We've got an order from an integrator who equips assembly halls. One of his customers has fitters working overhead most of the shift, and he wants a powered exoskeleton that holds up both shoulders. We'd build about 20 a year. Each arm with its tool bears up to 4.5 kg on the upper arm. He wants 12 N m of lift about each shoulder at 120 degrees a second, from arms hanging to 130 degrees up. It has to follow the arm from 15 degrees across the chest to 65 degrees out without dragging on the shoulder. People will pull down against it, so allow 170 N at each upper arm.

The whole thing should weigh 7.7 kg. They work between racks, so nothing may stand more than 180 mm off the wearer's back, and behind the trunk, below the shoulders, it can't be wider than 330 mm or the elbows hit it. Several people share one unit: back lengths differ by 90 mm and upper arms by 35 mm. The site already has battery packs, 22.2 V, 4.5 Ah, 120 x 44 x 90 mm, 0.66 kg, with an XT60 socket in one large face and a strap bar opposite it, charged off the unit. They must swap without tools, and rated motor power is capped at 140 W in all. Either hand must reach a stop with both arms up, and with the power gone the wearer must still be able to lower his arms. The hall is dry. The padding on back and chest has to come off by hand for washing.

For making it, we have mills, lathes, sheet metal, welding, printers and a sewing bench in house, and regular suppliers for castings, mouldings, extrusions, gears, springs, heat treatment, plating and circuit boards.

## Design

**What the arm asks for**

An arm and tool of 4.5 kg press 44 N on a cuff. With the cuff 160 mm from the shoulder that is 7 N m, so the 12 N m asked for leaves room to assist a moving arm. It means 75 N at the cuff. The structural case is the 170 N pull-down on both sides at once. The cap of 140 W gives each shoulder one 70 W motor.

**Motors on the back, ropes to the shoulders**

A motor at each shoulder is the shortest drive, but a 42 mm gear motor for this torque is 98 mm long and weighs 0.64 kg. The wearer would swing that with every sideways movement. I put both motors low in a back case and pull a 70 mm pulley at each shoulder through Bowden cables. The price is sheath friction.

One rope and a return spring would waste lift on the spring. Two ropes drive the pulley both ways, and a sprung stop on the lowering sheath keeps them taut.

**Following a shoulder that moves**

A single upright hinge would have to stand over the shoulder, where the raised arm goes. I use three free hinges behind it, with 70 mm and 166 mm links and a short yoke. Three are needed because the joint must take up two positions and one direction in plan.

The shoulder also rises with the arm. A fixed pivot would drag the cuff along the skin, so the joint housing rocks on an 80 mm radius. A 7 mm crank on the arm pulls a steel link to a pin 28 mm above the rocking pivot. Over the arm's travel this tips the housing 30 degrees and lifts the joint 42 mm, with no extra motor.

The two rear hinges carry the most tilt. I estimate 26 N m each in a rated lift and 65 N m at the pull-down. Bushes centred 32.5 mm apart then see 800 N and 2,000 N, or 12 and 29 MPa on 8 x 8.5 mm. Flanged PTFE composite bushes on hardened 8 mm pins suit that slow swing, in which they usually take about 140 MPa.

**From motor to cuff**

- The motor gives 0.134 N m. Through 126 to 1 at 80 per cent that is 13.5 N m on the drum.
- On the drum's 20 mm radius this is 675 N in the rope. The pull-down puts up to 170 x 224 / 35 = 1,088 N in it at the pulley, against the rope's 4 kN, a factor of 3.7; its bending life has still to be tested.
- With 190 degrees of sheath bend and friction of 0.1, 72 per cent arrives. On 35 mm that is 17 N m at the pulley.
- The rocking housing makes the cuff travel further, so its effective lever grows to as much as 224 mm. That leaves 76 N, or 12.1 N m about the shoulder.

At 4,440 rpm the pulley turns at 4,440 x 6 / 126 x 40 / 70 = 121 degrees a second. A load cell under each lifting sheath cuts the drivers above 900 N, which is the gearhead's 18 N m at the drum's 20 mm radius. At the drivers' limit of 4.2 A a lift puts about 790 N in the rope, and the sprung stop adds up to 40 N. A 15 N m gearhead would have to be cut off at 750 N, in the middle of such a lift.

A ball bearing beyond the drum holds the gearhead shaft's outer end, so the rope bends it far less. At the shoulder, two 25 x 37 x 7 bearings carry the arm, one in each side plate.

**The arm link is the thin place**

The cuff's force acts 87 mm off the link's plane, which twists it with 14.8 N m at 170 N. One round rod would let the cuff turn. Two 6 mm rods 24 mm apart resist the twist and also guide the length setting.

The twist puts 170 x 87 / 24 = 616 N on each rod, in opposite directions. A steel block ties the rods together 42.5 mm from their holder, so they bend in an S: 616 x 42.5 / 2 / 21.2 mm³ = 617 MPa. With the direct pull I estimate 735 MPa on the shortest setting. That calls for 420 stainless hardened through to 45 HRC, with a yield near 1,100 MPa, and 42CrMo4 for the block.

A stiff nylon bow carries the cuff round to the front of the arm. There the saddle swivels on an axis along the lifting force, so the force does not turn it. A strap holds the arm as a sling.

**Spine, hips and harness**

A 25.4 x 3 mm tube of 6061-T6 carries both arms' reaction. I estimate 131 N m at the pull-down, and 131,000 / 1,060 mm³ = 124 MPa in the plain tube, against a yield of 240. The crossbar's screw holes lie on its most bent sides and leave 736 mm³: up to 178 MPa before the notch, so fatigue at that joint must be worked out before release. A 19.05 mm tube slides inside it for back length and ends at the hip belt. A 2 mm plate spreads the reaction over the back. The vest hangs on that plate by four hook-and-loop straps.

**What twenty a year allows**

Moulds or dies for 20 to 40 pieces a year are hard to justify, so covers, case, bow and saddle are laser-sintered PA12. That permits deep hollow shapes and built-in bosses; the case, the joint and arm covers and the bow are painted. Rear links, arch beams and yokes are milled from 7075, with related bores cut in one set-up so that the hinges stay parallel. The chassis, lumbar and back plates are laser-cut. The rear link, side plates and rod holder each serve both sides. Pads are cut flat and take their curve when sewn and worn.

Gear motors, drivers, Bowden cables, load cells, bearings, bushes, buckles and webbing are bought.

**Power, leads and stopping**

The pack slides up a sleeve on to its plug, behind a hatch with two thumb screws. A chopper and resistor on the chassis absorb what the motors generate as arms come down. Joint encoder leads are clipped at both ends, with slack inside the arches. The lifting sheaths bow freely beside the arches and pay out as the arms swing.

The stop button sits in a pod over the right collarbone. One contact opens the drive relay and the other gates the drivers. There is no brake, because a brake would hold the arms up when power fails.

**Building and servicing**

Spine, drives and boards go on the chassis first. Each shoulder is built on its outer plate, pinned to its arch, then hung on the rear link that the crossbar carries. Rope balls pass through the lock nuts and lugs before they are laid in the pulley, and the slotted adjusters go on from the side. Belt, vest and case follow. To change a cable, the case, one joint cover, the pulley and the drum come off.

**Check against the brief**

- Lift, 12 N m: missed at the worst place. With the arm straight ahead the sheath bends about 230 degrees, and at the rated current the cuff would get 71 N, or 11.4 N m, before the arm link's own weight. That covers the 4.5 kg load but not the 12 N m. In a lift the drivers therefore use their full 4.2 A, about 790 N in the rope: 11.4 x 790 / 675 = 13.3 N m. Beyond the joint, arm link and cuff weigh about 0.45 kg and take 0.45 x 9.81 x 0.16 = 0.7 N m of it, which leaves 12.6. The lowering rope drags as well. Its sheath bends more than 400 degrees, which doubles the sprung stop's 40 N to 80 at the pulley, while the lifting rope brings only 27 of its own extra 40: (80 - 27) x 0.035 x 160 / 224 = 1.3 N m. That leaves 11.3, or 12.1 with the stop at its lowest 15 N. The drivers' limit must rise to 4.5 A: 11.4 x 844 / 675 - 0.7 - 1.3 = 12.2 N m, with 844 + 40 = 884 N in the rope, just below the cut-off. That is 2 per cent in hand on a guessed friction, without the rising housing's weight, and the cut-off bars more current, so the lifting sheath must also bend less. The higher current may cost speed, so both have to be measured at the cuff.
- Speed: 121 degrees a second at the pulley by calculation; to be tested under load. With so little to spare, the motor's speed at 4.5 A and on a low pack must be read from its curve beforehand.
- Raising to 130 degrees: met. The arm reaches 150 against the housing, which adds 15, less 12 for the forward-leaning neck: 153 against the trunk.
- Following from 15 degrees in to 65 out: missed with the arm hanging, to be tested with it raised. The layout suggests about 3 mm of drag there, but about 23 mm with the arm hanging, because the cuff has to clear the ribs. It must become flatter on the arm's inner side, where its buckle sits; how much drag that leaves has to be tried on people. At the rearmost swing, behind the range asked for, the cuff's pad brushes the case, so the hinge stops must end it sooner.
- Pull-down of 170 N: to be tested. The rods are the weak spot, and their fatigue at the holder's edge must be worked out first. They pass through the arm cover's end wall with 0.5 mm to spare all round; with 0.25 mm they might touch it from about 112 N of lasting load, so contact now starts at about 112 x 0.5 / 0.25 = 224 N. The cuff also gives about 9 mm at 76 N.
- Mass, 7.7 kg: missed. I estimate 8.5 kg, of which 4.8 is the case with its drives, spine and vest. That allows 30 g more for each 18 N m gearhead than for a 15 N m one. Chassis plate, brackets and case weigh about 1 kg together, too little to spare 0.8. Crossbar, rear links and arch beams must be lightened as well; will the buyer take what is left over?
- Off the back: met, 156 mm. Width behind the trunk, below the shoulders: met by the case, 292 mm, but missed just under shoulder height, where the lowering sheaths bow out wider than 330. They must run in above the shoulders and turn down inside that width; whether they still pay out over the whole swing has to be tried.
- Back length: met, 110 mm. Upper arm: met, 40 mm in five holes.
- Pack: met, 120 x 90 mm in a sleeve of 120.6 x 90.4. Motor power: met as rated, 2 x 70 W; at their limit of 4.2 A each the drivers draw 186 W from the pack, and at 4.5 A 200 W. Tool-free swap: met.
- Stop within reach: to be tested. I estimate 310 mm from the right elbow and 390 from the left, against 450 mm of forearm and hand.
- Lowering without power: to be tested, since the wearer turns the gearhead backwards through the sheath. The force this takes at the cuff has to be calculated from the maker's back-driving torque before release.
- Washing: met; straps, lead keepers and pod open by hand.
- Dry hall: met; the case is vented and not sealed.
- Cost: not costed.

**Sheaths at the elbows, drag at the shoulders**

The model that follows still has the old sheath runs, cuffs, hinge stops, driver limit and weight. Sheaths, cuffs, hinge stops, lift, the fatigue of rods and crossbar joint, and the force for lowering without power hold up its release; the mass does so only until it is cut or the buyer has agreed to the rest.

design.py (build123d, millimetres) builds the pieces and their assembly, and ends with product, the parts list, where each made piece names the folder of its shop programs. Its other words: bodies: what moves as one, the first standing still; joins: how the copies of a body hold; joints: a tree, each at 0 in the pose drawn; holds_by: the pair that keeps a setting, or hand, or load; stops: copies that meet at the end of a range; loops: pins that close a linkage; couples: gears, screws, belts and cables; cables: drawn only; order: each copy with the way it comes from, and how far; show: about six seconds of the product at work; stands: false if it is held, hung or bolted down; yearly: how many are made in a year; spec: the ratings, loads, sizes and flows of such a product; drives: what moves each axis; tools: tool points with their payload. Part 1 of 5:

FILE: design.py
"""Powered shoulder-support exoskeleton: two gear motors in a back case lift the arms through Bowden cables.

Each side is a chain: crossbar, rear pivot A1, rear link, swing A2, arch, centre tracking A3, joint housing,
elevation A4, two rods, arm cover, swivel, cuff. Handed pieces are drawn for the left side and mirrored.
"""

import functools
import math

from build123d import *


LEFT, RIGHT = HANDS = (1, -1)
UP, DOWN = (0, 0, 1), (0, 0, -1)
PITCH = {2.5: 0.45, 3: 0.5, 4: 0.7, 5: 0.8, 6: 1, 7: 0.75, 8: 1.25}
CLEAR = {3: 3.4, 4: 4.5, 5: 5.5}
SINK = 2.24  # ISO 10642 head, in diameters
LEAD_IN = 0.3
PRESS = 0.02
RING_FIT = 0.01  # M7, on a bearing's outer ring
SLIP = 0.04
TUBE_PLAY = 0.1  # round a drawn tube, filled with retaining compound


def polar(radius, angle, centre=(0, 0)):
    return centre[0] + radius * math.cos(math.radians(angle)), centre[1] + radius * math.sin(math.radians(angle))


def holes(points, along, d, depth, kind="drill", through=True, sink=0):
    """Like holes: drilled, tapped or reamed from the points, with a countersink or a lead-in."""
    return [dict(at=p, along=along, d=d, depth=depth, kind=kind, through=through, sink=sink or (d + 2 * LEAD_IN) * (kind != "drill")) for p in points]


HEIGHT = 212.4  # foot of the case above the floor
LEAN = 32  # the trunk, forward
REAR_ANGLE = 26  # rear link, outward from straight back
SWING_ANGLE = 84  # arch against rear link
ROCK = 4  # joint housing below mid lift
ELEVATION = 51  # arm against the housing, 0 hanging

# Ranges
REAR_RANGE, SWING_RANGE, KNEE_RANGE = (-50, 30), (-26, 64), (-40, 15)  # toed in, toed out
ELEVATION_RANGE = (-20, 150)
ARM_RAISED = 110  # elevation at which the cuff clears the chest
OVERTRAVEL = 5  # from the software limit to the buffer
BACK_TRAVEL = 110  # setting for the back's length

# Back case; trunk frame: x backward, y to the wearer's right, z up the spine
# rows: z, half width, depth of the side, depth at the bevel's rear edge, half width there
CASE = [(6, 126, 81, 113, 80), (50, 141, 76, 114, 78), (92, 146, 69, 111, 73), (134, 142, 61, 104, 66), (178, 129, 55, 95, 58), (216, 111, 56, 87, 53), (250, 86, 62, 80, 48)]
CASE_BEVEL, CASE_CROWN, CASE_TAPER, CASE_WALL, CASE_CREASES = 8, 5, 4, 2.5, (9, 16)
VENT_ZS, VENT_REACH, VENT_DROP, VENT_W, VENT_BRIDGE = [70 + 35 * k for k in range(5)], (86, 80, 74, 68, 62), 36, 2.5, 8
VENT_END = (16, 27)  # each vent sweeps up on to the bevel
WINDOW_Z, WINDOW_H, WINDOW_DEEP, WINDOW_Y = 183, 40, 30, 95
SCOOP, SCOOP_DEEP = [(3, 220, 0), (22, 220, 0), (26, 246), (3, 236)], 1  # the shallow facet above each window: x, z
SHEATH_NOTCH, LEAD_NOTCH = (71, 12, 48), (52, 10, 22)  # for the lifting sheath and the encoder lead: y, width, depth
CHASSIS_X, CHASSIS_T, CHASSIS_GAP = 6, 3, 4.5
SHELL_SCREWS = [(s * y, z) for y, z in ((119, 18), (131, 134), (80, 240)) for s in HANDS]
SHELL_BOSS_D, SHELL_BOSS_H = 12, 16
SWITCH_AT, SWITCH_CUT = (50, 94), (19.2, 12.9)  # in the case's floor

# Battery and boards on the chassis (y, z)
# The pack: 6 x 2 cells 18650 at 19.2 pitch (115 x 39 x 68 with strips), 2 mm walls, and an 18 mm end room for board and socket
PACK, PACK_Z, CRADLE_WALL, CRADLE_FOOT = (120, 44, 90), 27, 2.5, 5
PULL_LOOP, PULL_WELL = (60, 4), (14, 7)  # the pack's finger loop as it lies flat, and the well round its bar
CRADLE_SCREWS = [(s * (PACK[0] / 2 + 8), PACK_Z + z) for s in HANDS for z in (-12, 12)]
DOCK_DEEP, DOCK, DOCK_FLANGE, DOCK_PITCH, DOCK_BOSS = 79, (16, 8, 7), (34, 16, 2.5), 25, 6.5  # XT60 panel plug in the cradle's roof
HATCH_GAP, HATCH_SCREW_Y, HATCH_BOSS, HATCH_LEDGE, THUMB_HEAD = 0.3, 71, (12, 8), (26, 63.5, 83), (16, 3.5)
STANDOFF, STANDOFF_D, BOARD_T, BOARD_HOLE, BOARD_EDGE = 9, 4.2, 1.6, 3.2, 4.5
POWER_SIZE, POWER_AT = (100, 60), (0, 141)
CONTROL_SIZE, CONTROL_AT = (84, 56), (0, 210)
AMP_SIZE, AMP_AT = (26, 44), (72, 199)
DRIVER_SIZE, DRIVER_AT, DRIVER_PITCH, DRIVER_BASE = (36, 58, 20), (76, 139), 50, 3
POWER_PLUGS = {"battery": (-30, -23), "left driver": (-43, 2), "right driver": (43, 2), "switch": (18, -24), "stop": (32, -24), "logic": (0, 24), "brake": (-43.5, 14.5)}
CONTROL_PLUGS = {"logic": (0, -23), "pod": (0, 23), "driver": (22, -23), "encoder": (22, 23), "amplifier": (37, 0)}  # the last three once a side
AMP_PLUGS = {"cell": (0, -10), "out": (0, 10)}
BRAKE_AT, BRAKE_W, BRAKE_Y, BRAKE_T, BRAKE_LEGS = (-90, 18), 16, (-15, 6), 5, (5.4, -23)  # brake resistor, TO-247, about its screw

# Leads that leave the case, and their P-clips
LEAD_D, CLIP_W, CLIP_T, CLIP_BEND, CLIP_HOLE, CLIP_REACH, CLIP_END = 3, 10, 1.2, 1, 4.4, 9.5, 14.5
CLIP_H, CLIP_AXIS, CLIP_WASHER = 2 * CLIP_T + 0.2, LEAD_D / 2 + CLIP_T, (3.2, 7, 0, 0.5)
CLIP_X = CHASSIS_X + CHASSIS_T + CLIP_AXIS
ENCODER_CLIP, POD_LEAD_YS, POD_NOTCH_W, JOINT_CLIP_X = (LEAD_NOTCH[0], 246), (26, 33), 14, 53.5
CASE_CLIPS = [(-ENCODER_CLIP[0], ENCODER_CLIP[1], 180), (*ENCODER_CLIP, 0), (POD_LEAD_YS[0], ENCODER_CLIP[1], 180), (POD_LEAD_YS[1], ENCODER_CLIP[1], 0)]  # y, z, the way to the screw

# Drive; its frame: z outward from the gearhead's face, x backward, y up
GEAR_D, GEAR_L, GEAR_PILOT, GEAR_SHAFT, GEAR_REACH, GEAR_SHOULDER, GEAR_PCD = 42, 70, 28, 12, 29, 4.5, 35  # 42 mm gearhead face
GEAR_RATIO, MOTOR_D, MOTOR_L = 126, 43, 28
DRIVE_Y, DRIVE_Z = 100, 82
BRACKET_W, BRACKET_WALL, BRACKET_H, BRIDGE, SILL, SILL_END = 54, 7, 24, (26, 38), (-33, -25), 15
GEAR_SCREWS = [polar(GEAR_PCD / 2, 45 + 90 * k) for k in range(4)]
BRIDGE_Y, SILL_Y = sum(BRIDGE) / 2, sum(SILL) / 2
OUTBOARD_SCREWS, OUTBOARD_DOWELS, OUTBOARD_T = [(s * 9, y) for y in (BRIDGE_Y, SILL_Y) for s in HANDS], [(0, BRIDGE_Y), (0, SILL_Y)], 6
FOOT_SCREWS = [(BRIDGE_Y, 6), (6, BRACKET_WALL / 2), (SILL_Y, 6), (SILL_Y, 18)]  # y, z
ROPE, SHEATH, BALL = 2, 5, 4.8  # ready-made Bowden cables: galvanised 8 x 19 rope, 4 kN, a swaged ball at each end, PTFE-lined sheath
FERRULE, FERRULE_SEAT, ADJUSTER_SLIT = (6.4, 10), (6.5, 7), 2.2  # a ferrule at the sheath's drive end; a slotted adjuster at the joint
GROOVE_W, ROPE_SLOT, HORN_R, BALL_SEAT, BALL_ROOM = 2.4, 2.6, 5, 5, 2.6  # a ball's room either side of its rope
DRUM_D, DRUM_FLANGE, DRUM_Z, DRUM_HUB, DRUM_NOSE = 40, 45, (9, 21), 15, 14.5
DRUM_PLAY = 0.3  # end play between the gearhead's shoulder and the outer bearing
DRUM_END = BRACKET_H - DRUM_PLAY
LIFT_LANE, LOWER_LANE, DRUM_MID_WRAP = 12, 18, 180  # each rope's wrap at mid elevation
CELL_THREAD, ADJUSTER_D = 8, 6
DRUM_KEY = (4, 16, 14.5)  # DIN 6885: width, length, middle
GUARD_R, GUARD_H, GUARD_SCREWS = 23, 16, [(s * 20.5, -19.5) for s in HANDS]
DRUM_BEARING = (12, 21, 5)  # 6801

# Spine: telescoping 1 and 3/4 inch tubes. Both arms straight ahead bend the outer one (1060 mm3) by 52 N m in a rated lift
# and by 131 N m when pulled down with 170 N at each arm: 49 and 123 MPa.
SPINE_X, SPINE_D, INNER_D, TUBE_WALL, SPINE_FOOT = -9.5, 25.4, 19.05, 3, 26
NECK_Z, NECK_BEND, NECK_R, HINGE_Z = 270, 12, 110, 68
INNER_Z, SLOT_W = (-26, 200), 4.2
CLAMP_ZS, CLAMP_SIZE, CLAMP_PITCH, SLIT = (142, 226), (30.5, 62, 16), 37, 1.5
COLLAR_Z, COLLAR_D, COLLAR_EAR, COLLAR_FLAT, COLLAR_FLANK, STOP_SCREW_Z = (12, 42), 30, (14, 25), 18, 35, 35
COLLAR_SCREWS = [(-19.5, z) for z in (18, 34)]  # one for each tube
PAD_SCREW_Y, PAD_EYE = 26, 9
PAD_SCREWS = [(s * PAD_SCREW_Y, z) for z in CLAMP_ZS for s in HANDS]
SHOE_Z, SHOE_SIZE, SHOE_PITCH = -28, (26, 42, 20), 30

# Rear hinges
A1_AT = (-12, 33)
LINK_L, LINK_H, LINK_R, LINK_EDGE, CHEEK, CHEEK_END, CHEEK_T = 70, 62, 10.5, 2, 23, (10, 22), 4
KNUCKLE_H, KNUCKLE_R, STOP_GAP, STOP_FACE = 41, 11.5, 12, 7
HINGE_D, HINGE_SEAT, HINGE_BUSH_L, FLANGE_D, FLANGE_T, BUSH_LEAD = 8, 10, 9.5, 15, 1, 0.6  # wrapped bush, ISO 3547
FORK_GAP, FORK_R = KNUCKLE_H + 2 * FLANGE_T + 0.2, 4.5
LINK_CORE, LINK_CORE_DEEP = (12, 32), 38  # the hollow in the link's web
HINGE_POCKET, PIN_HEAD, CENTRE_DEEP = (15.5, 3), (12, 2), 2
CROSSBAR_R, CROSSBAR_SCREW_Z = 17, 11

# Arch; its frame: origin on A3, x backward, y up, z outward
WEB_L, WEB_T, KNEE, TONGUE_T, NOSE_R, A3_DROP = 166, 7, 30, 13.8, 10, 15
BEAM_FOOT = -A3_DROP - NOSE_R - 0.5
BEAM_MID = (BEAM_FOOT + KNUCKLE_H / 2) / 2
BEAM_STEP, BEAM_WINDOWS, BEAM_WINDOW = 26, (-106, -58), (36, 18)
A3_AT, KNEE_H, KNEE_FORK_H, KNEE_R, KNEE_STOP, SHORT_BUSH_L = (-34, -8), 26, 40, 9.5, 6, 7.5  # the knee, in the arch's nose
KNEE_GAP, KNEE_RELIEF = KNEE_H + 2 * FLANGE_T + 0.2, 3.5
YOKE_STEP, YOKE_SLOT_Y = A3_AT[0] + NOSE_R + 0.5, 16.5
ARCH_SCREWS = (-130, -82, -36)
ARCH_LOW, ARCH_H, ARCH_WALL, ARCH_CROWN = -20, 70, 2.5, 3
ARCH_OUT = [(18, 7.5), (50, 0.5), (86, -14), (130, -38), (178, -67)]
ARCH_IN = [(170, -108), (114, -80), (36, -42)]
ARCH_NOSE = [(4, -20), (-7, -7), (0, 3)]
ARCH_NOTCH = [(-20, -16), (10, -16), (18, -4), (18, 28), (13, 37), (5, 38), (4, 46), (-20, 46)]
ARCH_MOUTH = 122  # behind this the inner side is open for the rear link
ARCH_THROAT = (30, -16, 38)  # the nose is open on its inner side for the knee: length, foot, top
RIB_START, RIB_PITCH, RIB_COUNT, RIB_W, RIB_DEEP, RIB_R, RIB_LEAN = 35, 3.2, 16, 1.2, 0.5, 110, -8
UNDER_RIBS_AT, UNDER_RIB, UNDER_RIB_PITCH, UNDER_RIB_COUNT, UNDER_RIB_ANGLE = (86, -45), (28, 0.8), 2.6, 13, 40
NOSE_SEAM_X, NOSE_SEAM_W, NOSE_SLOT_AT, NOSE_SLOT = 31, 0.8, (13, 43), (9, 3)
ARCH_LEAD_HOLE, BOND_AT = (134, -81), (5, 13)

# Shoulder joint; its frame: origin on A4 in the rods' plane, x backward, y up, z outward
COVER_W, COVER_L, COVER_Z, COVER_CROWN, COVER_EDGE, COVER_WALL = 85, 68, (10, 26), 3, 5, 2
KEEPER_GAP, KEEPER_L = 0.6, 20  # the cover keeps the ropes in the pulley's grooves
COVER_SCREWS, HIDDEN_SCREW = [(56, 19), (63.5, 19)], (42, 22)
TRACK_L, ANCHOR_E, CRANK_R, CRANK_LEAD = 80, 28, 7, 90  # four-bar: 30 degrees of rock, 42 mm of lift
JOINT_BEARING, BEARING_LIP, BEARING_BOSS, RING_FACE = (25, 37, 7), 34, 42, 28  # 6805
PLATE_Z, PLATE_R, PLATE_L, PIVOT_R, INNER_R = (8, 12), 40.2, 67, 10.5, 21.5
SEAT_Z, TRUNNION_Z, BOSS_Z = PLATE_Z[0] + JOINT_BEARING[2], 15.2, 16
LUG_X, LUG_Y, LUG_Z, ADJUSTER_Y, ADJUSTER_Z = 52, (15, 39), 21, 34, 16.5
SPACER, SPACER_SCREWS, SPACER_DOWEL, SPACER_DOWEL_D, SPACER_DOWEL_L = [(42, 5), (65, 12)], [(60, 6), (60, -6)], (47, 0), 5, 12  # half its outline
PULLEY_D, PULLEY_FLANGE, PULLEY_Z, PULLEY_RECESS = 70, 74, (12.5, 21), (43, 16.5)
ANCHOR_ANGLE = 55  # the ropes' anchors lie either side of the arm
GROOVE_Z = {way: face + way * BALL_ROOM for way, face in zip(HANDS, PULLEY_Z)}  # each ball lies 0.2 under its face
PULLEY_SCREWS, PULLEY_DOWEL_L, CRANK_PIN_L, MAGNET, MAGNET_SEAT = [(s * 8, 0) for s in HANDS], 12, 33, (6, 2.5), 1
LINK_T, LINK_W, EYE_D, JOURNAL, BUSH_D = 6, 6, 13, 6, 8  # wrapped bush, ISO 3547
LINK_SLOT, LINK_SLOT_X = LINK_T + 0.4, 8
PIVOT_D, ANCHOR_HEAD = HINGE_D, (9, 2)
BUFFER_R, BUFFER_D, BUFFER_H, BUFFER_PIN = 26.5, 10, 6, 6  # the stop pin and its sleeve, shut in under the pulley
BUFFER_AT, STOP_TRACK, STOP_TRACK_Z = polar(BUFFER_R, 90 - sum(ELEVATION_RANGE) / 2), (18, 32), 18.5
CAP_D, CAP_Z, CAP_SCREWS, CAP_FOOT, CAP_EDGE, CAP_PADDING = 46, -25, [(26, 13), (26, -13)], 4, 3, 6
ENCODER_Z, ENCODER_D, ENCODER_PITCH = -18.5, 29, 23

# Arm link; its frame: the joint's, with x down the arm
ROD_D, ROD_PITCH, ROD_X, ROD_GROOVE = 6, 24, (24, 172), (5.4, 4)
ROD_GROOVE_R = 1  # the groove runs out in a radius at each side
HOLDER_L, HOLDER_T, HOLDER_R = 44, 15, 20
ARM_X, ARM_W, ARM_Z, ARM_EDGE, ARM_WALL = (84, 228), 44, (-13, 7), 5, 2.5  # set short, the cover passes under the outer plate
INDEX_X, INDEX_PITCH, INDEX_COUNT, INDEX_L, BLOCK_W = 91, 10, 5, 12, 34
CUFF_TRAVEL = INDEX_PITCH * (INDEX_COUNT - 1)
INDEX_START = ARM_X[0] + ARM_WALL
SLIDER_START = INDEX_START + INDEX_L + CUFF_TRAVEL
GUIDE_L, SLIDER_END, TAIL_W, TIP_SCREW_X = 28, 207, 14, 200
SHELF_L, SHELF_Z = 50, -4  # under the rods the slider backs the whole of the cuff's foot
ARM_ROOM = (ARM_Z[0] + ARM_WALL, ARM_Z[1] - ARM_WALL)
BLOCK_Z = (ARM_ROOM[0] + 0.3, ARM_ROOM[1] - 0.1)

# Cuff; its frame: z along the arm, angles from the link's side toward the back of the arm
CUFF_AT, CUFF_R, CUFF_WALL, CUFF_W, CUFF_PADDING = (160, 34, -87), 59, 6, 62, 6
BOW_R, BOW_T, BOW_W, BOW_SPAN = 70, 9, 54, (-105, 0)  # the shell reaches from the link round to the front of the arm
CUFF_FOOT, CUFF_SEAT = (30, 26), 6
CUFF_SPAN, CUFF_PAD_SPAN, CUFF_WRAP_SPAN, CUFF_BUCKLE = (-132, -48), (-168, 168), (0, 128), 210
CUFF_SLOT, CUFF_STRAP_RISE, CUFF_STRAP_END = (-58.5, -55), (167, 195), 244  # the strap is looped through the saddle's tip
BUCKLE_TAB, BUCKLE_TAB_T, BUCKLE_SCREWS = (13, 36), 2, (29, 12)  # its span; the screws' angle and half pitch
SADDLE_W, CUFF_SCREW_PITCH, CUFF_STRAP_W, CUFF_FLAT = 48, 28, 38, 3

# Cuff swivel; its frame: z from the arm's centre toward the front, x along the arm
SWIVEL_RANGE = (-15, 35)  # the elbow inward and outward of the link's plane
SWIVEL_HUB_D, SWIVEL_HUB, SADDLE_BOSS_D, SWIVEL_PLAY = 22, (71, 71 + TONGUE_T), 16, 0.3
PEG_R, PEG_D, PEG_TOP = 15, 8, 74  # two stop pegs in arc slots

# Harness: flat outlines (along, up) and the ways that they are rolled (flat, inner radius, angle)
FACING, LINING, BELT_LINING, WEBBING, PIPING = 4, 6, 10, 1.5, 9
PADDING, LINING_INSET = FACING + LINING, 2
BACK_PLATE, BACK_PLATE_T = [(0, 108), (70, 108), (70, 206), (38, 206), (38, 247), (0, 247)], 2
BACK_LOOPS, LOOP_BAR, LOOP_SLOT = [(70, 135, 0), (-70, 135, 180), (54, 206, 90), (-54, 206, 90)], 30, 3.5  # on its edge: along, up, the way out
BACK_X = SPINE_X - 15 - BACK_PLATE_T
TORSO = [(73, 85, 90), (60, 70, 90)]
BACK_PAD = [(0, 46), (70, 46), (105, 30), (146, 32), (172, 84), (160, 108), (98, 104), (98, 252), (0, 252)]
CHEST_PAD = [(236, 124), (256, 112), (330, 128), (436, 128), (436, 204), (330, 196), (246, 160)]
SIDE_STRAP, STRAP_W, ADJUSTER_BAR = ((150, 89), (275, 161)), 20, (4, 3)
TAIL = [(-162, 165), (-165, 125), (-171, 93), (-190, 58), (-233, 0), (-285, -72)]  # x, z
SHOULDER_Y, SHOULDER_W, SHOULDER_Z, SHOULDER_RISE, SHOULDER_R, SHOULDER_FALL = 72, 44, 218, 26, 100, 14
SHOULDER_LOCK, SHOULDER_TAB, SHOULDER_STRAP = 24, 120, (44, 90)  # ladder lock past the pad's end; webbing above it, below it, and its tail
CHEST_STRAP_Z, CHEST_TAIL, BELT_TAIL = 150, 55, 150  # the free ends at the buckles
BELT_BEND_Z, BELT_TILT, LUMBAR_T, LUMBAR_SIZE, LUMBAR_TONGUE = -36, 6, 5, (124, 84), (60, 28)
HIPS = [(65, 106, 90), (35, 76, 90)]
BELT_PAD = [(0, -86), (150, -86), (262, -62), (330, -54), (436, -54), (436, 0), (262, 3), (205, 8), (165, 30), (105, 36), (60, -2), (0, -2)]
HIP_COVER = [(0, -104), (70, -103), (178, -90), (256, -72), (244, -8), (200, -3), (90, 20), (50, 18), (30, 0), (0, 0)]
BELT_FLAP = (120, 92, 4, -52)  # width, height, thickness, middle
BELT_W, BELT_T, BELT_Z, BELT_REAR_Z = 50, 3, -27, -44

# Stop pod over the right collarbone, where either hand reaches it with the arms overhead; its frame: x inward, y up the strap, z outward
POD_ABOVE, POD, POD_WALL, POD_R, POD_BACK = 60, (68, 58, 39), 2, 8, 1.5
BUTTON_AT, KNOB_AT, LAMP_AT, POD_SCREWS = (14, 19.7), (-20, 22), (-9, 32), [(28.5, 6), (-27.5, 33)]  # x, z
POD_GUARD, POD_LEAD_XS, POD_LEAD_Z = (34, 16), (-4, -9), 5  # the guard's bore and height
LEAD_KEEPERS, LEAD_KEEPER, LEAD_LANE = (90, 200), (32, 10), -5  # on the shoulder pad: along it; their size; across it


# ---------------------------------------------------------------- shared features


def post(d, z0, z1, at=(0, 0), mode=Mode.ADD):
    with Locations((*at, (z0 + z1) / 2)):
        Cylinder(d / 2, abs(z1 - z0), mode=mode)


def block(xs, ys, zs, mode=Mode.ADD):
    with Locations((sum(xs) / 2, sum(ys) / 2, sum(zs) / 2)):
        Box(*(abs(b - a) for a, b in (xs, ys, zs)), mode=mode)


def raise_(outline, z0, z1, mode=Mode.ADD):
    extrude(outline.moved(Pos(0, 0, z0)), amount=z1 - z0, dir=UP, mode=mode)


def turned(points, place=Location(), mode=Mode.ADD):
    """A solid of revolution about z through (radius, z)."""
    add(Solid.revolve(Face(Wire.make_polygon([(r, 0, z) for r, z in points])), 360, Axis.Z).moved(place), mode=mode)


def core_of(hole):
    """Diameter and depth of the drill that goes before the tap or reamer."""
    if hole["kind"] == "tap":
        return hole["d"] - PITCH[hole["d"]], hole["depth"] + 3 * PITCH[hole["d"]] * (not hole["through"])
    if hole["kind"] == "ream":
        return round((hole["d"] - 0.15) * 20) / 20, hole["depth"] + (not hole["through"])
    return hole["d"], hole["depth"]


def drill(many):
    for hole in many:
        r, deep, mouth = hole["d"] / 2, hole["depth"], max(hole["sink"], hole["d"]) / 2
        core, floor = core_of(hole)
        points = [(0, 0), (mouth, 0), (r, mouth - r), (r, deep)]
        points += [(0, deep)] if hole["through"] else [(core / 2, deep), (core / 2, floor), (0, floor + 0.3 * core)]
        turned(list(dict.fromkeys(points)), Plane(hole["at"], z_dir=hole["along"]).location, Mode.SUBTRACT)


def rounded(points, radius):
    """A polygon with rounded corners; a third number in a point is that corner's own radius."""
    with BuildSketch() as outline:
        with BuildLine():
            Polyline([p[:2] for p in points], close=True)
        make_face()
        for x, y, *own in points:
            if size := (own or [radius])[0]:
                fillet(outline.vertices().sort_by_distance((x, y, 0))[0], size)
    return outline.sketch


def oblong(xs, ys, radius):
    return rounded([(xs[0], ys[0]), (xs[1], ys[0]), (xs[1], ys[1]), (xs[0], ys[1])], radius)


def sector(inner, outer, first, last):
    """Part of a ring, between two angles."""
    with BuildSketch() as outline:
        with BuildLine():
            arcs = [CenterArc((0, 0), inner, first, last - first), CenterArc((0, 0), outer, first, last - first)]
            for end in (0, 1):
                Line(arcs[0] @ end, arcs[1] @ end)
        make_face()
    return outline.sketch


def both_ways(half):
    """An outline that is symmetric about x = 0, from its half."""
    return half[1:-1] + [(-x, *rest) for x, *rest in half[-2:0:-1]]


def other_hand(part, about=Plane.XZ):
    with BuildPart() as mirrored:
        mirror(part, about)
    return mirrored.part


# ---------------------------------------------------------------- back case


def case_section(z, half, side, deep, back, inset=0.0, start=0.0):
    half, side, deep, back = half - inset, side - 0.4 * inset, deep - inset, back - 0.4 * inset
    with BuildSketch(Plane.XY.offset(z)) as section:
        with BuildLine():
            Polyline((deep, back), (side, half - CASE_TAPER), (start, half), (start, -half), (side, CASE_TAPER - half), (deep, -back))
            ThreePointArc((deep, -back), (deep + CASE_CROWN, 0), (deep, back))
        make_face()
        for x, radius in zip((side, deep), CASE_CREASES):
            fillet([v for v in section.vertices() if abs(v.X - x) < 1e-6], radius)
    return section.sketch.face()


@functools.cache
def case_body(wall=0.0):
    """The case's skin, or with a wall the room inside it."""
    start = -1 if wall else 0
    near = [(CASE[max(k - 1, 0)], CASE[min(k + 1, len(CASE) - 1)]) for k in range(len(CASE))]
    insets = [wall * math.hypot(1, (b[1] - a[1]) / (b[0] - a[0])) for a, b in near]
    sections = [case_section(*row, inset, start) for row, inset in zip(CASE, insets)]
    with BuildPart() as body:
        loft(sections)
        for k, way in ((0, -1), (-1, 1)):  # the bevels round floor and top
            z, *rest = CASE[k]
            loft([sections[k], case_section(z + way * (CASE_BEVEL - wall), *rest, CASE_BEVEL + wall / 2, start)], ruled=True)
    return body.part


PACK_X = CHASSIS_X + CHASSIS_T + PACK[2] / 2
HATCH_SCREWS = [(PACK_X, s * HATCH_SCREW_Y) for s in HANDS]
FLOOR_Z, CRADLE_TOP = CASE[0][0] - CASE_BEVEL, PACK[1] / 2 + CRADLE_WALL


def hatch_outline(gap=0.0):
    with BuildSketch() as outline:
        RectangleRounded(PACK[2] + 1 + 2 * gap, PACK[0] + 1 + 2 * gap, 1 + gap)
        SlotCenterToCenter(2 * HATCH_SCREW_Y, THUMB_HEAD[0] + 1 + 2 * gap, rotation=90)
    return outline.sketch


def make_back_shell():
    skin, room = case_body(), case_body(CASE_WALL)
    floor, seat = FLOOR_Z, CHASSIS_X + CHASSIS_T
    with BuildPart() as bosses:
        with BuildSketch(Plane.YZ.offset(seat)):
            with Locations(*[(y + math.copysign(SHELL_BOSS_D, y), z) for y, z in SHELL_SCREWS]):
                SlotCenterToCenter(2 * SHELL_BOSS_D, SHELL_BOSS_D)
        extrude(amount=SHELL_BOSS_H)
    scoops = extrude(rounded(SCOOP, 5).moved(Plane.XZ.location), amount=2 * WINDOW_Y, both=True) - case_body(SCOOP_DEEP)
    with BuildPart() as shell:
        add(skin)
        add(room - bosses.part, mode=Mode.SUBTRACT)
        with BuildSketch(Plane.YZ.offset(CASE[-1][3] - 6)):  # five chevron vents
            for z, reach in zip(VENT_ZS, VENT_REACH):
                way = [Vector(VENT_BRIDGE / 2, z - VENT_DROP), Vector(reach - VENT_END[0], z - VENT_END[1]), Vector(reach, z)]
                for a, b in zip(way, way[1:]):
                    SlotCenterPoint((a + b) / 2, b, VENT_W)
            mirror(about=Plane.YZ)
        extrude(amount=50, mode=Mode.SUBTRACT)
        window = rounded([(-2, WINDOW_Z, 0), (WINDOW_DEEP, WINDOW_Z, 6), (WINDOW_DEEP, WINDOW_Z + WINDOW_H, 14), (-2, WINDOW_Z + WINDOW_H, 0)], 0)
        for hand in HANDS:
            extrude(window.moved(Plane.XZ.offset(hand * WINDOW_Y).location), amount=50, dir=(0, -hand, 0), mode=Mode.SUBTRACT)
        add(scoops, mode=Mode.SUBTRACT)
        with BuildSketch(Plane.XY.offset(CASE[-1][0] + 1)):
            for y, wide, deep in (SHEATH_NOTCH, LEAD_NOTCH):
                with Locations((0, y), (0, -y)):
                    SlotOverall(2 * deep, wide)
            with Locations((0, sum(POD_LEAD_YS) / 2)):  # for the pod's leads
                SlotOverall(2 * LEAD_NOTCH[2], POD_NOTCH_W)
        extrude(amount=CASE_BEVEL, mode=Mode.SUBTRACT)
        for x, y in HATCH_SCREWS:  # ledges for the hatch's ears
            block((x - HATCH_LEDGE[0] / 2, x + HATCH_LEDGE[0] / 2), [math.copysign(edge, y) for edge in HATCH_LEDGE[1:]], (floor + 1, floor + 2 * CASE_WALL))
            post(HATCH_BOSS[0], floor + 1, floor + CASE_WALL + HATCH_BOSS[1], (x, y))
        drill(holes([(*at, floor + CASE_WALL) for at in HATCH_SCREWS], UP, 5, HATCH_BOSS[1]))  # for M4 inserts
        with BuildSketch(Plane.XY.offset(floor)):  # main switch and battery hatch
            with Locations(SWITCH_AT):
                Rectangle(*SWITCH_CUT)
            with Locations((PACK_X, 0)):
                add(hatch_outline(HATCH_GAP))
        extrude(amount=CASE_WALL, mode=Mode.SUBTRACT)
        post(SPINE_D + 3, floor, NECK_Z, (SPINE_X, 0), Mode.SUBTRACT)
        drill(holes([(seat, y, z) for y, z in SHELL_SCREWS], (1, 0, 0), 5, 9, through=False))  # for M4 inserts
    return shell.part


def chassis_screws():
    feet = [(-hand * (DRIVE_Y + z), DRIVE_Z + y) for hand in HANDS for y, z in FOOT_SCREWS]
    clamps = [(hand * CLAMP_PITCH / 2, z) for z in CLAMP_ZS for hand in HANDS]
    return feet, clamps


def corners(size, at=(0, 0)):
    """A board's screw holes: four, or two on a narrow one."""
    x, y = (s / 2 - BOARD_EDGE for s in size)
    return [(at[0] + i * x, at[1] + j * y) for i in (HANDS if size[0] > 40 else [0]) for j in HANDS]


def handed(at, hand):
    return -hand * at[0], at[1]


STANDOFFS = corners(POWER_SIZE, POWER_AT) + corners(CONTROL_SIZE, CONTROL_AT) + [p for hand in HANDS for p in corners(AMP_SIZE, handed(AMP_AT, hand))]
DRIVER_SCREWS = [(-hand * DRIVER_AT[0], DRIVER_AT[1] + s * DRIVER_PITCH / 2) for hand in HANDS for s in HANDS]
CLIP_SCREWS = [polar(CLIP_REACH, way, at) for *at, way in CASE_CLIPS]
CHASSIS_HOLES = holes([(*p, CHASSIS_T) for p in DRIVER_SCREWS + CRADLE_SCREWS + CLIP_SCREWS + [BRAKE_AT]], DOWN, 3, CHASSIS_T, "tap") + holes([(*p, CHASSIS_T) for p in STANDOFFS], DOWN, STANDOFF_D, CHASSIS_T)


def chassis_outline():
    edge = [(half - CHASSIS_GAP, z, 60) for z, half, *_ in CASE]
    past = CASE_BEVEL - CASE_WALL - 1
    half = [(0, 0), (edge[0][0] - CASE_BEVEL, edge[0][1] - past), edge[0][:2], *edge[1:-1], edge[-1][:2], (edge[-1][0] - CASE_BEVEL, edge[-1][1] + past), (0, 0)]
    feet, clamps = chassis_screws()
    with BuildSketch() as outline:
        add(rounded(both_ways(half), 5))
        with Locations(*SHELL_SCREWS, *feet):
            Circle(CLEAR[4] / 2, mode=Mode.SUBTRACT)
        with Locations(*clamps):
            Circle(CLEAR[5] / 2, mode=Mode.SUBTRACT)
        with Locations(*[(hand * y, DRIVE_Z) for hand in HANDS for y in (22, 36, 50, 64)]):  # air for the motors
            SlotOverall(50, 7, rotation=90, mode=Mode.SUBTRACT)
    return outline.sketch


def make_chassis_plate():
    with BuildPart() as plate:
        raise_(chassis_outline(), 0, CHASSIS_T)
        drill(CHASSIS_HOLES)
    return plate.part


def make_battery_cradle():
    """A sleeve that is open downward: the pack slides up it on to the plug in its roof."""
    long, high, deep = PACK
    half = long / 2 + 0.3
    with BuildPart() as cradle:
        raise_(rounded(both_ways([(0, 0), (half + CRADLE_WALL, -high / 2, 1), (half + CRADLE_WALL, CRADLE_TOP), (0, 0)]), 6), 0, deep + 0.4 + CRADLE_WALL)
        with BuildSketch():
            RectangleRounded(long + 26, high - 2, 5)
            with Locations(*[(y, z - PACK_Z) for y, z in CRADLE_SCREWS]):
                Circle(CLEAR[3] / 2, mode=Mode.SUBTRACT)
        extrude(amount=CRADLE_FOOT)
        raise_(oblong((-half, half), (-high, high / 2), 3.5), 0, deep + 0.4, Mode.SUBTRACT)
        with BuildSketch(Plane.XZ.offset(-CRADLE_TOP)):
            with Locations((0, DOCK_DEEP)):
                RectangleRounded(*DOCK_FLANGE[:2], 3)
        extrude(amount=-DOCK_BOSS)
        drill(holes([(s * DOCK_PITCH / 2, CRADLE_TOP + DOCK_BOSS, DOCK_DEEP) for s in HANDS], (0, -1, 0), 1.7, DOCK_BOSS + 1))  # blind, so that no screw can reach the pack
        with BuildSketch(Plane.XZ):  # windows for air, and the plug's cut-out
            with Locations((-28, 36), (28, 36)):
                RectangleRounded(44, 54, 6)
            with Locations((0, DOCK_DEEP)):
                Rectangle(DOCK[0] + 0.4, DOCK[1] + 0.4)
        extrude(amount=-high, mode=Mode.SUBTRACT)
    return cradle.part


def make_battery_hatch():
    """It lies flush in the case's floor, and its rim holds the pack on its plug"""
    long, high, deep = PACK
    with BuildPart() as hatch:
        raise_(hatch_outline(), 0, CASE_WALL)
        with BuildSketch():
            RectangleRounded(deep - 2, long - 18, 4)
            RectangleRounded(deep - 2 - 2 * CASE_WALL, long - 18 - 2 * CASE_WALL, 2, mode=Mode.SUBTRACT)
            Rectangle(2 * CASE_WALL, long)
            Rectangle(2 * CASE_WALL, STRAP_W + 6, mode=Mode.SUBTRACT)  # the pack's finger loop lies here
        extrude(amount=PACK_Z - high / 2 - FLOOR_Z)
        drill(holes([(0, y, 0) for _, y in HATCH_SCREWS], UP, CLEAR[4], CASE_WALL))
    return hatch.part


def bare_board(size):
    with BuildPart() as board:
        with BuildSketch():
            Rectangle(*size)
            with Locations(*corners(size)):
                Circle(BOARD_HOLE / 2, mode=Mode.SUBTRACT)
        extrude(amount=BOARD_T)
    return board.part


def make_power_board():
    return bare_board(POWER_SIZE)


def make_controller_board():
    return bare_board(CONTROL_SIZE)


def make_amplifier_board():
    return bare_board(AMP_SIZE)


# ---------------------------------------------------------------- drives

BRACKET_HOLES = (
    holes([(*p, BRACKET_WALL) for p in GEAR_SCREWS], DOWN, CLEAR[4], BRACKET_WALL, sink=4 * SINK)
    + holes([(*p, BRACKET_WALL) for p in GUARD_SCREWS], DOWN, CLEAR[3], BRACKET_WALL)
    + holes([(*p, BRACKET_H) for p in OUTBOARD_SCREWS], DOWN, 4, 12, "tap", False)
    + holes([(*p, BRACKET_H) for p in OUTBOARD_DOWELS], DOWN, 3 - PRESS, 7, "ream", False)
)
BRACKET_CROSS_HOLES = (
    holes([(-BRACKET_W / 2, y, z) for y, z in FOOT_SCREWS], (1, 0, 0), 4, 8.5, "tap", False)
    + holes([(DRUM_D / 2, BRIDGE[1], LIFT_LANE), (-DRUM_D / 2, BRIDGE[1], LOWER_LANE)], (0, -1, 0), CELL_THREAD, BRIDGE[1] - BRIDGE[0], "tap")
)
PILOT_DEEP, HUB_GAP = 2.5, 22


@functools.cache
def make_left_drive_bracket():
    half = BRACKET_W / 2
    with BuildPart() as bracket:
        raise_(rounded([(-half, SILL[0], 1), (half, SILL[0], 10), (half, BRIDGE[1]), (-half, BRIDGE[1], 1)], 3), 0, BRACKET_WALL)
        raise_(rounded([(-half, BRIDGE[0]), (half, BRIDGE[0]), (half, BRIDGE[1], 3), (-half, BRIDGE[1])], 1), BRACKET_WALL, BRACKET_H)  # carries the sheath stops
        raise_(oblong((-half, SILL_END), SILL, 1), BRACKET_WALL, BRACKET_H)
        post(HUB_GAP, 0, BRACKET_WALL, mode=Mode.SUBTRACT)
        seat(GEAR_PILOT, 0, PILOT_DEEP)
        drill(BRACKET_HOLES + BRACKET_CROSS_HOLES)
    return bracket.part


def make_right_drive_bracket():
    return other_hand(make_left_drive_bracket())


def seat(d, mouth, floor, at=(0, 0), lead=LEAD_IN):
    """A seat with its lead-in."""
    turned([(0, mouth), (d / 2 + lead, mouth), (d / 2, mouth + math.copysign(lead, floor - mouth)), (d / 2, floor), (0, floor)], Pos(*at), Mode.SUBTRACT)


OUTBOARD_SCREW_HOLES = holes([(*p, OUTBOARD_T) for p in OUTBOARD_SCREWS], DOWN, CLEAR[4], OUTBOARD_T, sink=4 * SINK)
OUTBOARD_DOWEL_HOLES = holes([(*p, 0) for p in OUTBOARD_DOWELS], UP, 3 + SLIP, OUTBOARD_T, "ream")
OUTBOARD_LIP = 18


def make_bearing_plate():
    with BuildPart() as plate:
        raise_(oblong((-SILL_END, SILL_END), (SILL[0] - 2, BRIDGE[1]), 5), 0, OUTBOARD_T)
        post(OUTBOARD_LIP, 0, OUTBOARD_T, mode=Mode.SUBTRACT)
        seat(DRUM_BEARING[1] - RING_FIT, 0, DRUM_BEARING[2])
        drill(OUTBOARD_SCREW_HOLES + OUTBOARD_DOWEL_HOLES)
    return plate.part


KEYWAY_TOP = GEAR_SHAFT / 2 + 1.8  # DIN 6885, 4 x 4


def horn_centre(pitch_d):
    """The round corner over which a rope leaves its groove for the anchor on the x axis."""
    across = ROPE_SLOT / 2 + HORN_R
    return math.sqrt(((pitch_d - ROPE) / 2 - HORN_R) ** 2 - across**2), across


def horn_angle(pitch_d):
    return math.degrees(math.atan2(*horn_centre(pitch_d)[::-1]))


def ball_radius(pitch_d):
    return horn_centre(pitch_d)[0] - BALL_SEAT / 2 + 0.2


def rope_anchor(pitch_d, angle):
    """An open slot with a flared mouth and a seat for the rope's ball, which is laid in from the face."""
    x, y = horn_centre(pitch_d)
    ball, past, flare = ball_radius(pitch_d), pitch_d / 2 + 5, 90 + horn_angle(pitch_d)
    with BuildSketch() as anchor:
        with BuildLine():
            horn = CenterArc((x, y), HORN_R, -90, flare)
            lip = JernArc(horn @ 1, horn % 1, 1.5, -flare) @ 1
            Polyline(lip, (past, lip.Y), (past, 0), (ball, 0), (ball, ROPE_SLOT / 2), horn @ 0)
        make_face()
        mirror(about=Plane.XZ)
        with Locations((ball_radius(pitch_d), 0)):
            Circle(BALL_SEAT / 2)
    return anchor.sketch.moved(Rot(0, 0, angle))


def anchor_at(angle, face, lane):
    """An anchor: its angle, its open face, the floor of the rope's slot and the deeper floor of the ball's seat."""
    way = math.copysign(1, lane - face)
    return angle, face, lane + way * GROOVE_W / 2, lane + way * BALL_ROOM


def cut_anchors(pitch_d, anchors):
    for angle, face, slot, floor in anchors:
        raise_(rope_anchor(pitch_d, angle), *sorted((face, slot)), Mode.SUBTRACT)
        with Locations(Rot(0, 0, angle)):
            post(BALL_SEAT, slot, floor, (ball_radius(pitch_d), 0), Mode.SUBTRACT)


def rope_grooves(rim, pitch_d, *zs):
    floor = (pitch_d - ROPE) / 2
    return [p for z in zs for p in ((rim, z - GROOVE_W / 2), (floor, z - GROOVE_W / 2), (floor, z + GROOVE_W / 2), (rim, z + GROOVE_W / 2))]


# Each rope has a groove of its own and makes less than one turn
DRUM_ANCHORS = [anchor_at(90, DRUM_Z[0], LIFT_LANE), anchor_at(-90, DRUM_Z[1], LOWER_LANE)]


def make_drum():
    rim = DRUM_FLANGE / 2
    with BuildPart() as drum:
        turned([(0, DRUM_Z[0]), (rim, DRUM_Z[0]), *rope_grooves(rim, DRUM_D, LIFT_LANE, LOWER_LANE), (rim, DRUM_Z[1]), (0, DRUM_Z[1])])
        post(DRUM_HUB, GEAR_SHOULDER, DRUM_Z[0])
        post(DRUM_NOSE, DRUM_Z[1], DRUM_END)  # can meet the bearing's inner ring only
        seat(GEAR_SHAFT + SLIP, GEAR_SHOULDER, DRUM_END)
        block((0, KEYWAY_TOP), (-DRUM_KEY[0] / 2, DRUM_KEY[0] / 2), (0, DRUM_END), Mode.SUBTRACT)
        cut_anchors(DRUM_D, DRUM_ANCHORS)
    return drum.part


GUARD_HOLES = holes([(*p, GUARD_H) for p in GUARD_SCREWS], DOWN, 3, GUARD_H, "tap")


def make_rope_guard():
    with BuildPart() as guard:
        raise_(oblong((0.5 - BRACKET_W / 2, BRACKET_W / 2 - 0.5), (SILL[1] + 0.2, -4), 1.5), 0, GUARD_H)
        post(2 * GUARD_R, 0, GUARD_H, mode=Mode.SUBTRACT)
        drill(GUARD_HOLES)
    return guard.part


# ---------------------------------------------------------------- spine

SPINE_TOP = HINGE_Z + KNUCKLE_H / 2
NECK_FRAME = Pos(0, 0, NECK_Z) * Rot(0, -NECK_BEND, 0)


def make_spine_tube():
    with BuildPart() as tube:
        with BuildLine() as path:
            FilletPolyline((0, 0, SPINE_FOOT), (0, 0, NECK_Z), (NECK_FRAME * Pos(0, 0, SPINE_TOP)).position, radius=NECK_R)
        with BuildSketch(Plane.XY.offset(SPINE_FOOT)):
            Circle(SPINE_D / 2)
            Circle(SPINE_D / 2 - TUBE_WALL, mode=Mode.SUBTRACT)
        sweep(path=path.wire())
        with Locations(*[NECK_FRAME * Pos(0, 0, HINGE_Z + s * CROSSBAR_SCREW_Z) * Rot(0, 90, 0) for s in HANDS]):
            Cylinder(CLEAR[5] / 2, 2 * SPINE_D, mode=Mode.SUBTRACT)
        drill(holes([(0, SPINE_D, STOP_SCREW_Z)], (0, -1, 0), SLOT_W, SPINE_D))
    return tube.part


SHOE_PIN_Z = SHOE_Z + SHOE_SIZE[2] - 5
INNER_TUBE_HOLES = holes([(0, INNER_D / 2, SHOE_PIN_Z)], (0, -1, 0), 4, INNER_D)


def stop_slot():
    """The stop screw runs here, and keeps the belt from turning."""
    with BuildSketch(Plane.XZ) as slot:
        with Locations((0, STOP_SCREW_Z + BACK_TRAVEL / 2)):
            SlotCenterToCenter(BACK_TRAVEL, SLOT_W, rotation=90)
    return slot.sketch


def make_inner_tube():
    with BuildPart() as tube:
        post(INNER_D, *INNER_Z)
        post(INNER_D - 2 * TUBE_WALL, *INNER_Z, mode=Mode.SUBTRACT)
        extrude(stop_slot(), amount=-INNER_D, mode=Mode.SUBTRACT)
        drill(INNER_TUBE_HOLES)
    return tube.part


CLAMP_BACK = CHASSIS_X - SPINE_X
CLAMP_FRONT = CLAMP_BACK - CLAMP_SIZE[0]
CLAMP_HOLES = (
    holes([(CLAMP_BACK, s * CLAMP_PITCH / 2, 0) for s in HANDS], (-1, 0, 0), CLEAR[5], CLAMP_BACK - SLIT / 2, through=False)
    + holes([(CLAMP_FRONT, s * CLAMP_PITCH / 2, 0) for s in HANDS], (1, 0, 0), 5, SLIT / 2 - CLAMP_FRONT, "tap")
    + holes([(CLAMP_FRONT, s * PAD_SCREW_Y, 0) for s in HANDS], (1, 0, 0), 4, 7.5, "tap", False)
)


def clamp_outline():
    return oblong((CLAMP_FRONT, CLAMP_BACK), (-CLAMP_SIZE[1] / 2, CLAMP_SIZE[1] / 2), 3)


def make_spine_clamp():
    _, wide, high = CLAMP_SIZE
    with BuildPart() as clamp:
        raise_(clamp_outline(), -high / 2, high / 2)
        seat(SPINE_D + SLIP, high / 2, -high / 2)
        block((-SLIT / 2, SLIT / 2), (0, wide), (-high, high), Mode.SUBTRACT)
        drill(CLAMP_HOLES)
    return clamp.part


COLLAR_HOLES = (
    holes([(-COLLAR_EAR[0] / 2, *p) for p in COLLAR_SCREWS], (1, 0, 0), CLEAR[4], (COLLAR_EAR[0] - SLIT) / 2, through=False)
    + holes([(COLLAR_EAR[0] / 2, *p) for p in COLLAR_SCREWS], (-1, 0, 0), 4, (COLLAR_EAR[0] - SLIT) / 2, "tap")
    + holes([(0, COLLAR_FLAT, STOP_SCREW_Z)], (0, -1, 0), 4, 6.5, "tap")
)


def collar_outline():
    r = COLLAR_D / 2
    cos, sin = polar(1, COLLAR_FLANK)
    flat = (r - COLLAR_FLAT * sin) / cos  # half the face under the stop screw's head
    with BuildSketch() as outline:
        Circle(r)
        add(oblong((-COLLAR_EAR[0] / 2, COLLAR_EAR[0] / 2), (-COLLAR_EAR[1], 0), 2))
        fillet([v for v in outline.vertices() if abs(math.hypot(v.X, v.Y) - r) < 1e-3 and v.Y < -1], 4.5)
        add(rounded([(r * cos, r * sin, 0), (flat, COLLAR_FLAT), (-flat, COLLAR_FLAT), (-r * cos, r * sin, 0)], 3))
    return outline.sketch


def make_spine_collar():
    with BuildPart() as collar:
        raise_(collar_outline(), *COLLAR_Z)
        seat(SPINE_D + SLIP, COLLAR_Z[1], SPINE_FOOT)
        post(INNER_D + SLIP, *COLLAR_Z, mode=Mode.SUBTRACT)
        block((-SLIT / 2, SLIT / 2), (0, -COLLAR_D), COLLAR_Z, Mode.SUBTRACT)
        block((-COLLAR_D, COLLAR_D), (0, -COLLAR_D), (SPINE_FOOT - SLIT, SPINE_FOOT), Mode.SUBTRACT)  # so each half closes on its own tube
        drill(COLLAR_HOLES)
    return collar.part


SHOE_SCREW_Z = SHOE_Z + 7
SHOE_HOLES = holes([(-SHOE_SIZE[0] / 2, s * SHOE_PITCH / 2, SHOE_SCREW_Z) for s in HANDS], (1, 0, 0), 5, 12, "tap", False) + holes([(0, SHOE_SIZE[1] / 2, SHOE_PIN_Z)], (0, -1, 0), 4, SHOE_SIZE[1])


def make_belt_bracket():
    deep, wide, high = SHOE_SIZE
    with BuildPart() as shoe:
        raise_(rounded([(-deep / 2, -wide / 2, 2), (deep / 2, -wide / 2), (deep / 2, wide / 2), (-deep / 2, wide / 2, 2)], 10), SHOE_Z, SHOE_Z + high)
        seat(INNER_D + TUBE_PLAY, SHOE_Z + high, SHOE_Z)
        drill(SHOE_HOLES)
    return shoe.part


LUMBAR_BEND_R, LUMBAR_BAR, LUMBAR_SLOT, LUMBAR_WINDOW = 5, 6, 5, (66, 36)

def lumbar_outline(allowance=0):
    """The flat; the blade lies the bend's allowance below the tongue."""
    (wide, high), (tongue, reach) = LUMBAR_SIZE, LUMBAR_TONGUE
    low, shoulder = -high - allowance, -8 - allowance
    with BuildSketch() as outline:
        add(rounded(both_ways([(0, 0), (wide / 2, low, 14), (wide / 2, shoulder), (tongue / 2, shoulder), (tongue / 2, reach), (0, 0)]), 5))
        with Locations(*[(s * SHOE_PITCH / 2, SHOE_SCREW_Z - BELT_BEND_Z) for s in HANDS]):
            Circle(CLEAR[5] / 2, mode=Mode.SUBTRACT)
        with Locations(*[(s * (wide / 2 - LUMBAR_BAR - LUMBAR_SLOT / 2), BELT_REAR_Z - allowance) for s in HANDS]):  # the belt's straps are looped through these
            SlotOverall(BELT_W + LUMBAR_SLOT + 1, LUMBAR_SLOT, rotation=90, mode=Mode.SUBTRACT)
        with Locations((0, low + LUMBAR_WINDOW[1] / 2 + 14)):
            RectangleRounded(*LUMBAR_WINDOW, 14, mode=Mode.SUBTRACT)
    return outline.sketch


def make_lumbar_plate():
    flat, reach = lumbar_outline(), LUMBAR_SIZE[0]
    hinge = Axis((0, 0, LUMBAR_T + LUMBAR_BEND_R), (1, 0, 0))
    with BuildPart() as tongue:
        raise_(flat, 0, LUMBAR_T)
        block((-reach, reach), (-reach, 0), (0, LUMBAR_T), Mode.SUBTRACT)
    with BuildPart() as blade:
        raise_(flat, 0, LUMBAR_T)
        block((-reach, reach), (0, reach), (0, LUMBAR_T), Mode.SUBTRACT)
    with BuildPart() as plate:
        add(tongue.part)
        revolve(tongue.faces().sort_by(Axis.Y)[0], -hinge, BELT_TILT)
        add(blade.part.rotate(hinge, -BELT_TILT))
    return plate.part


# ---------------------------------------------------------------- rear hinges and arch


def stop_faces(centre, first, last, gap=STOP_GAP, face=STOP_FACE):
    """A knuckle's corners: two flats that meet the fork's floor at the ends of its range, and the nose between."""
    nose = polar(gap / math.cos(math.radians((last - first) / 2)), (first + last) / 2, centre)
    return [(*polar(face, first - 90, polar(gap, first, centre)), 1.5), (*nose, gap + 0.5), (*polar(face, last + 90, polar(gap, last, centre)), 1.5)]


def bush_seats(*points):
    """Reamed through a knuckle; the countersink clears the bend under the bush's flange."""
    return holes([(*p, KNUCKLE_H / 2) for p in points], DOWN, HINGE_SEAT, KNUCKLE_H, "ream", sink=HINGE_SEAT + 2 * BUSH_LEAD)


PIVOTS = [(A1_AT[0], hand * A1_AT[1]) for hand in HANDS]
CROSSBAR_BACK = CROSSBAR_R + 1
CROSSBAR_FRONT = A1_AT[0] - KNUCKLE_R
CROSSBAR_HOLES = holes([(CROSSBAR_BACK, 0, s * CROSSBAR_SCREW_Z) for s in HANDS], (-1, 0, 0), CLEAR[5], 7) + holes([(CROSSBAR_FRONT, 0, s * CROSSBAR_SCREW_Z) for s in HANDS], (1, 0, 0), 5, 14, "tap")


def make_crossbar():
    first = REAR_ANGLE - REAR_RANGE[1]
    _, nose, outer = stop_faces(A1_AT, first, REAR_ANGLE - REAR_RANGE[0])
    throat = polar(A1_AT[1] - CROSSBAR_R + 1, first - 90, polar(STOP_GAP, first, A1_AT))
    half = [(0, 0), (CROSSBAR_BACK, throat[1], 9), (*throat, 5.5), nose, (*outer[:2], 2), (CROSSBAR_FRONT, outer[1] - 4, 8), (0, 0)]
    with BuildPart() as crossbar:
        raise_(rounded(both_ways([(y, x, *r) for x, y, *r in half]), 0).moved(Rot(0, 0, -90)), -KNUCKLE_H / 2, KNUCKLE_H / 2)
        seat(SPINE_D + TUBE_PLAY, -KNUCKLE_H / 2, KNUCKLE_H / 2)
        drill(CROSSBAR_HOLES + bush_seats(*PIVOTS))
        for at in PIVOTS:
            seat(HINGE_SEAT, -KNUCKLE_H / 2, 0, at, BUSH_LEAD)
    return crossbar.part


LINK_HOLES = holes([(x, 0, LINK_H / 2 - HINGE_POCKET[1]) for x in (0, LINK_L)], DOWN, HINGE_D, LINK_H - 2 * HINGE_POCKET[1], "ream")


def fork_mouth(cheek):
    """The gap between the ears, seen along the link."""
    return oblong((-LINK_R - 10, CHEEK - CHEEK_T if cheek else CHEEK + 10), (-FORK_GAP / 2, FORK_GAP / 2), FORK_R).moved(Plane.YZ.location)


def link_core():
    return oblong((2 - LINK_CORE[0] / 2, 2 + LINK_CORE[0] / 2), (-LINK_CORE[1] / 2, LINK_CORE[1] / 2), 5.5).moved(Plane.YZ.location)


def link_outline():
    return rounded([(-LINK_R, -LINK_R, 10), (LINK_L + CHEEK_END[0], -LINK_R, 14), (LINK_L + CHEEK_END[1], CHEEK, 3), (58, CHEEK), (26, LINK_R), (-LINK_R, LINK_R, 10)], 20)


def make_rear_link():
    with BuildPart() as link:
        raise_(link_outline(), -LINK_H / 2, LINK_H / 2)
        fillet(link.edges().filter_by(Axis.Z, reverse=True), LINK_EDGE)
        extrude(fork_mouth(False).moved(Pos(STOP_GAP, 0, 0)), amount=30, dir=(-1, 0, 0), mode=Mode.SUBTRACT)
        extrude(fork_mouth(True).moved(Pos(LINK_L - STOP_GAP, 0, 0)), amount=40, dir=(1, 0, 0), mode=Mode.SUBTRACT)  # the cheek guards the knuckle
        extrude(link_core(), amount=LINK_CORE_DEEP, dir=(1, 0, 0), mode=Mode.SUBTRACT)
        for x in (0, LINK_L):
            for way in HANDS:  # for the pin's head and circlip
                post(HINGE_POCKET[0], way * LINK_H / 2, way * (LINK_H / 2 - HINGE_POCKET[1]), (x, 0), Mode.SUBTRACT)
        drill(LINK_HOLES)
    return link.part


HINGE_GRIP, KNEE_GRIP, PIVOT_GRIP, ANCHOR_GRIP = (over + 0.1 for over in (LINK_H - 2 * HINGE_POCKET[1], KNEE_FORK_H, 2 * PLATE_Z[1], TONGUE_T))
PIN_D, PIN_GROOVE, PIN_END = PIVOT_D - 0.02, (7.6, 0.9), 2.5  # DIN 471, 8
JOURNAL_D, CLIP_GROOVE = JOURNAL - 0.02, (5, 0.8)  # DIN 6799, 5


def headed_pin(grip, centred=False, d=PIN_D, head=PIN_HEAD, groove=PIN_GROOVE):
    with BuildPart() as pin:
        post(head[0], 0, head[1])
        post(d, 0, -grip - PIN_END)
        chamfer([pin.edges().sort_by(Axis.Z)[k] for k in (0, -1)], 0.5)
        turned([(groove[0] / 2, -grip), (d, -grip), (d, -grip - groove[1]), (groove[0] / 2, -grip - groove[1])], mode=Mode.SUBTRACT)
        if centred:  # for the tailstock
            turned([(0, 0), (CENTRE_DEEP * math.tan(math.radians(30)), 0), (0, CENTRE_DEEP)], Pos(0, 0, -grip - PIN_END), Mode.SUBTRACT)
    return pin.part
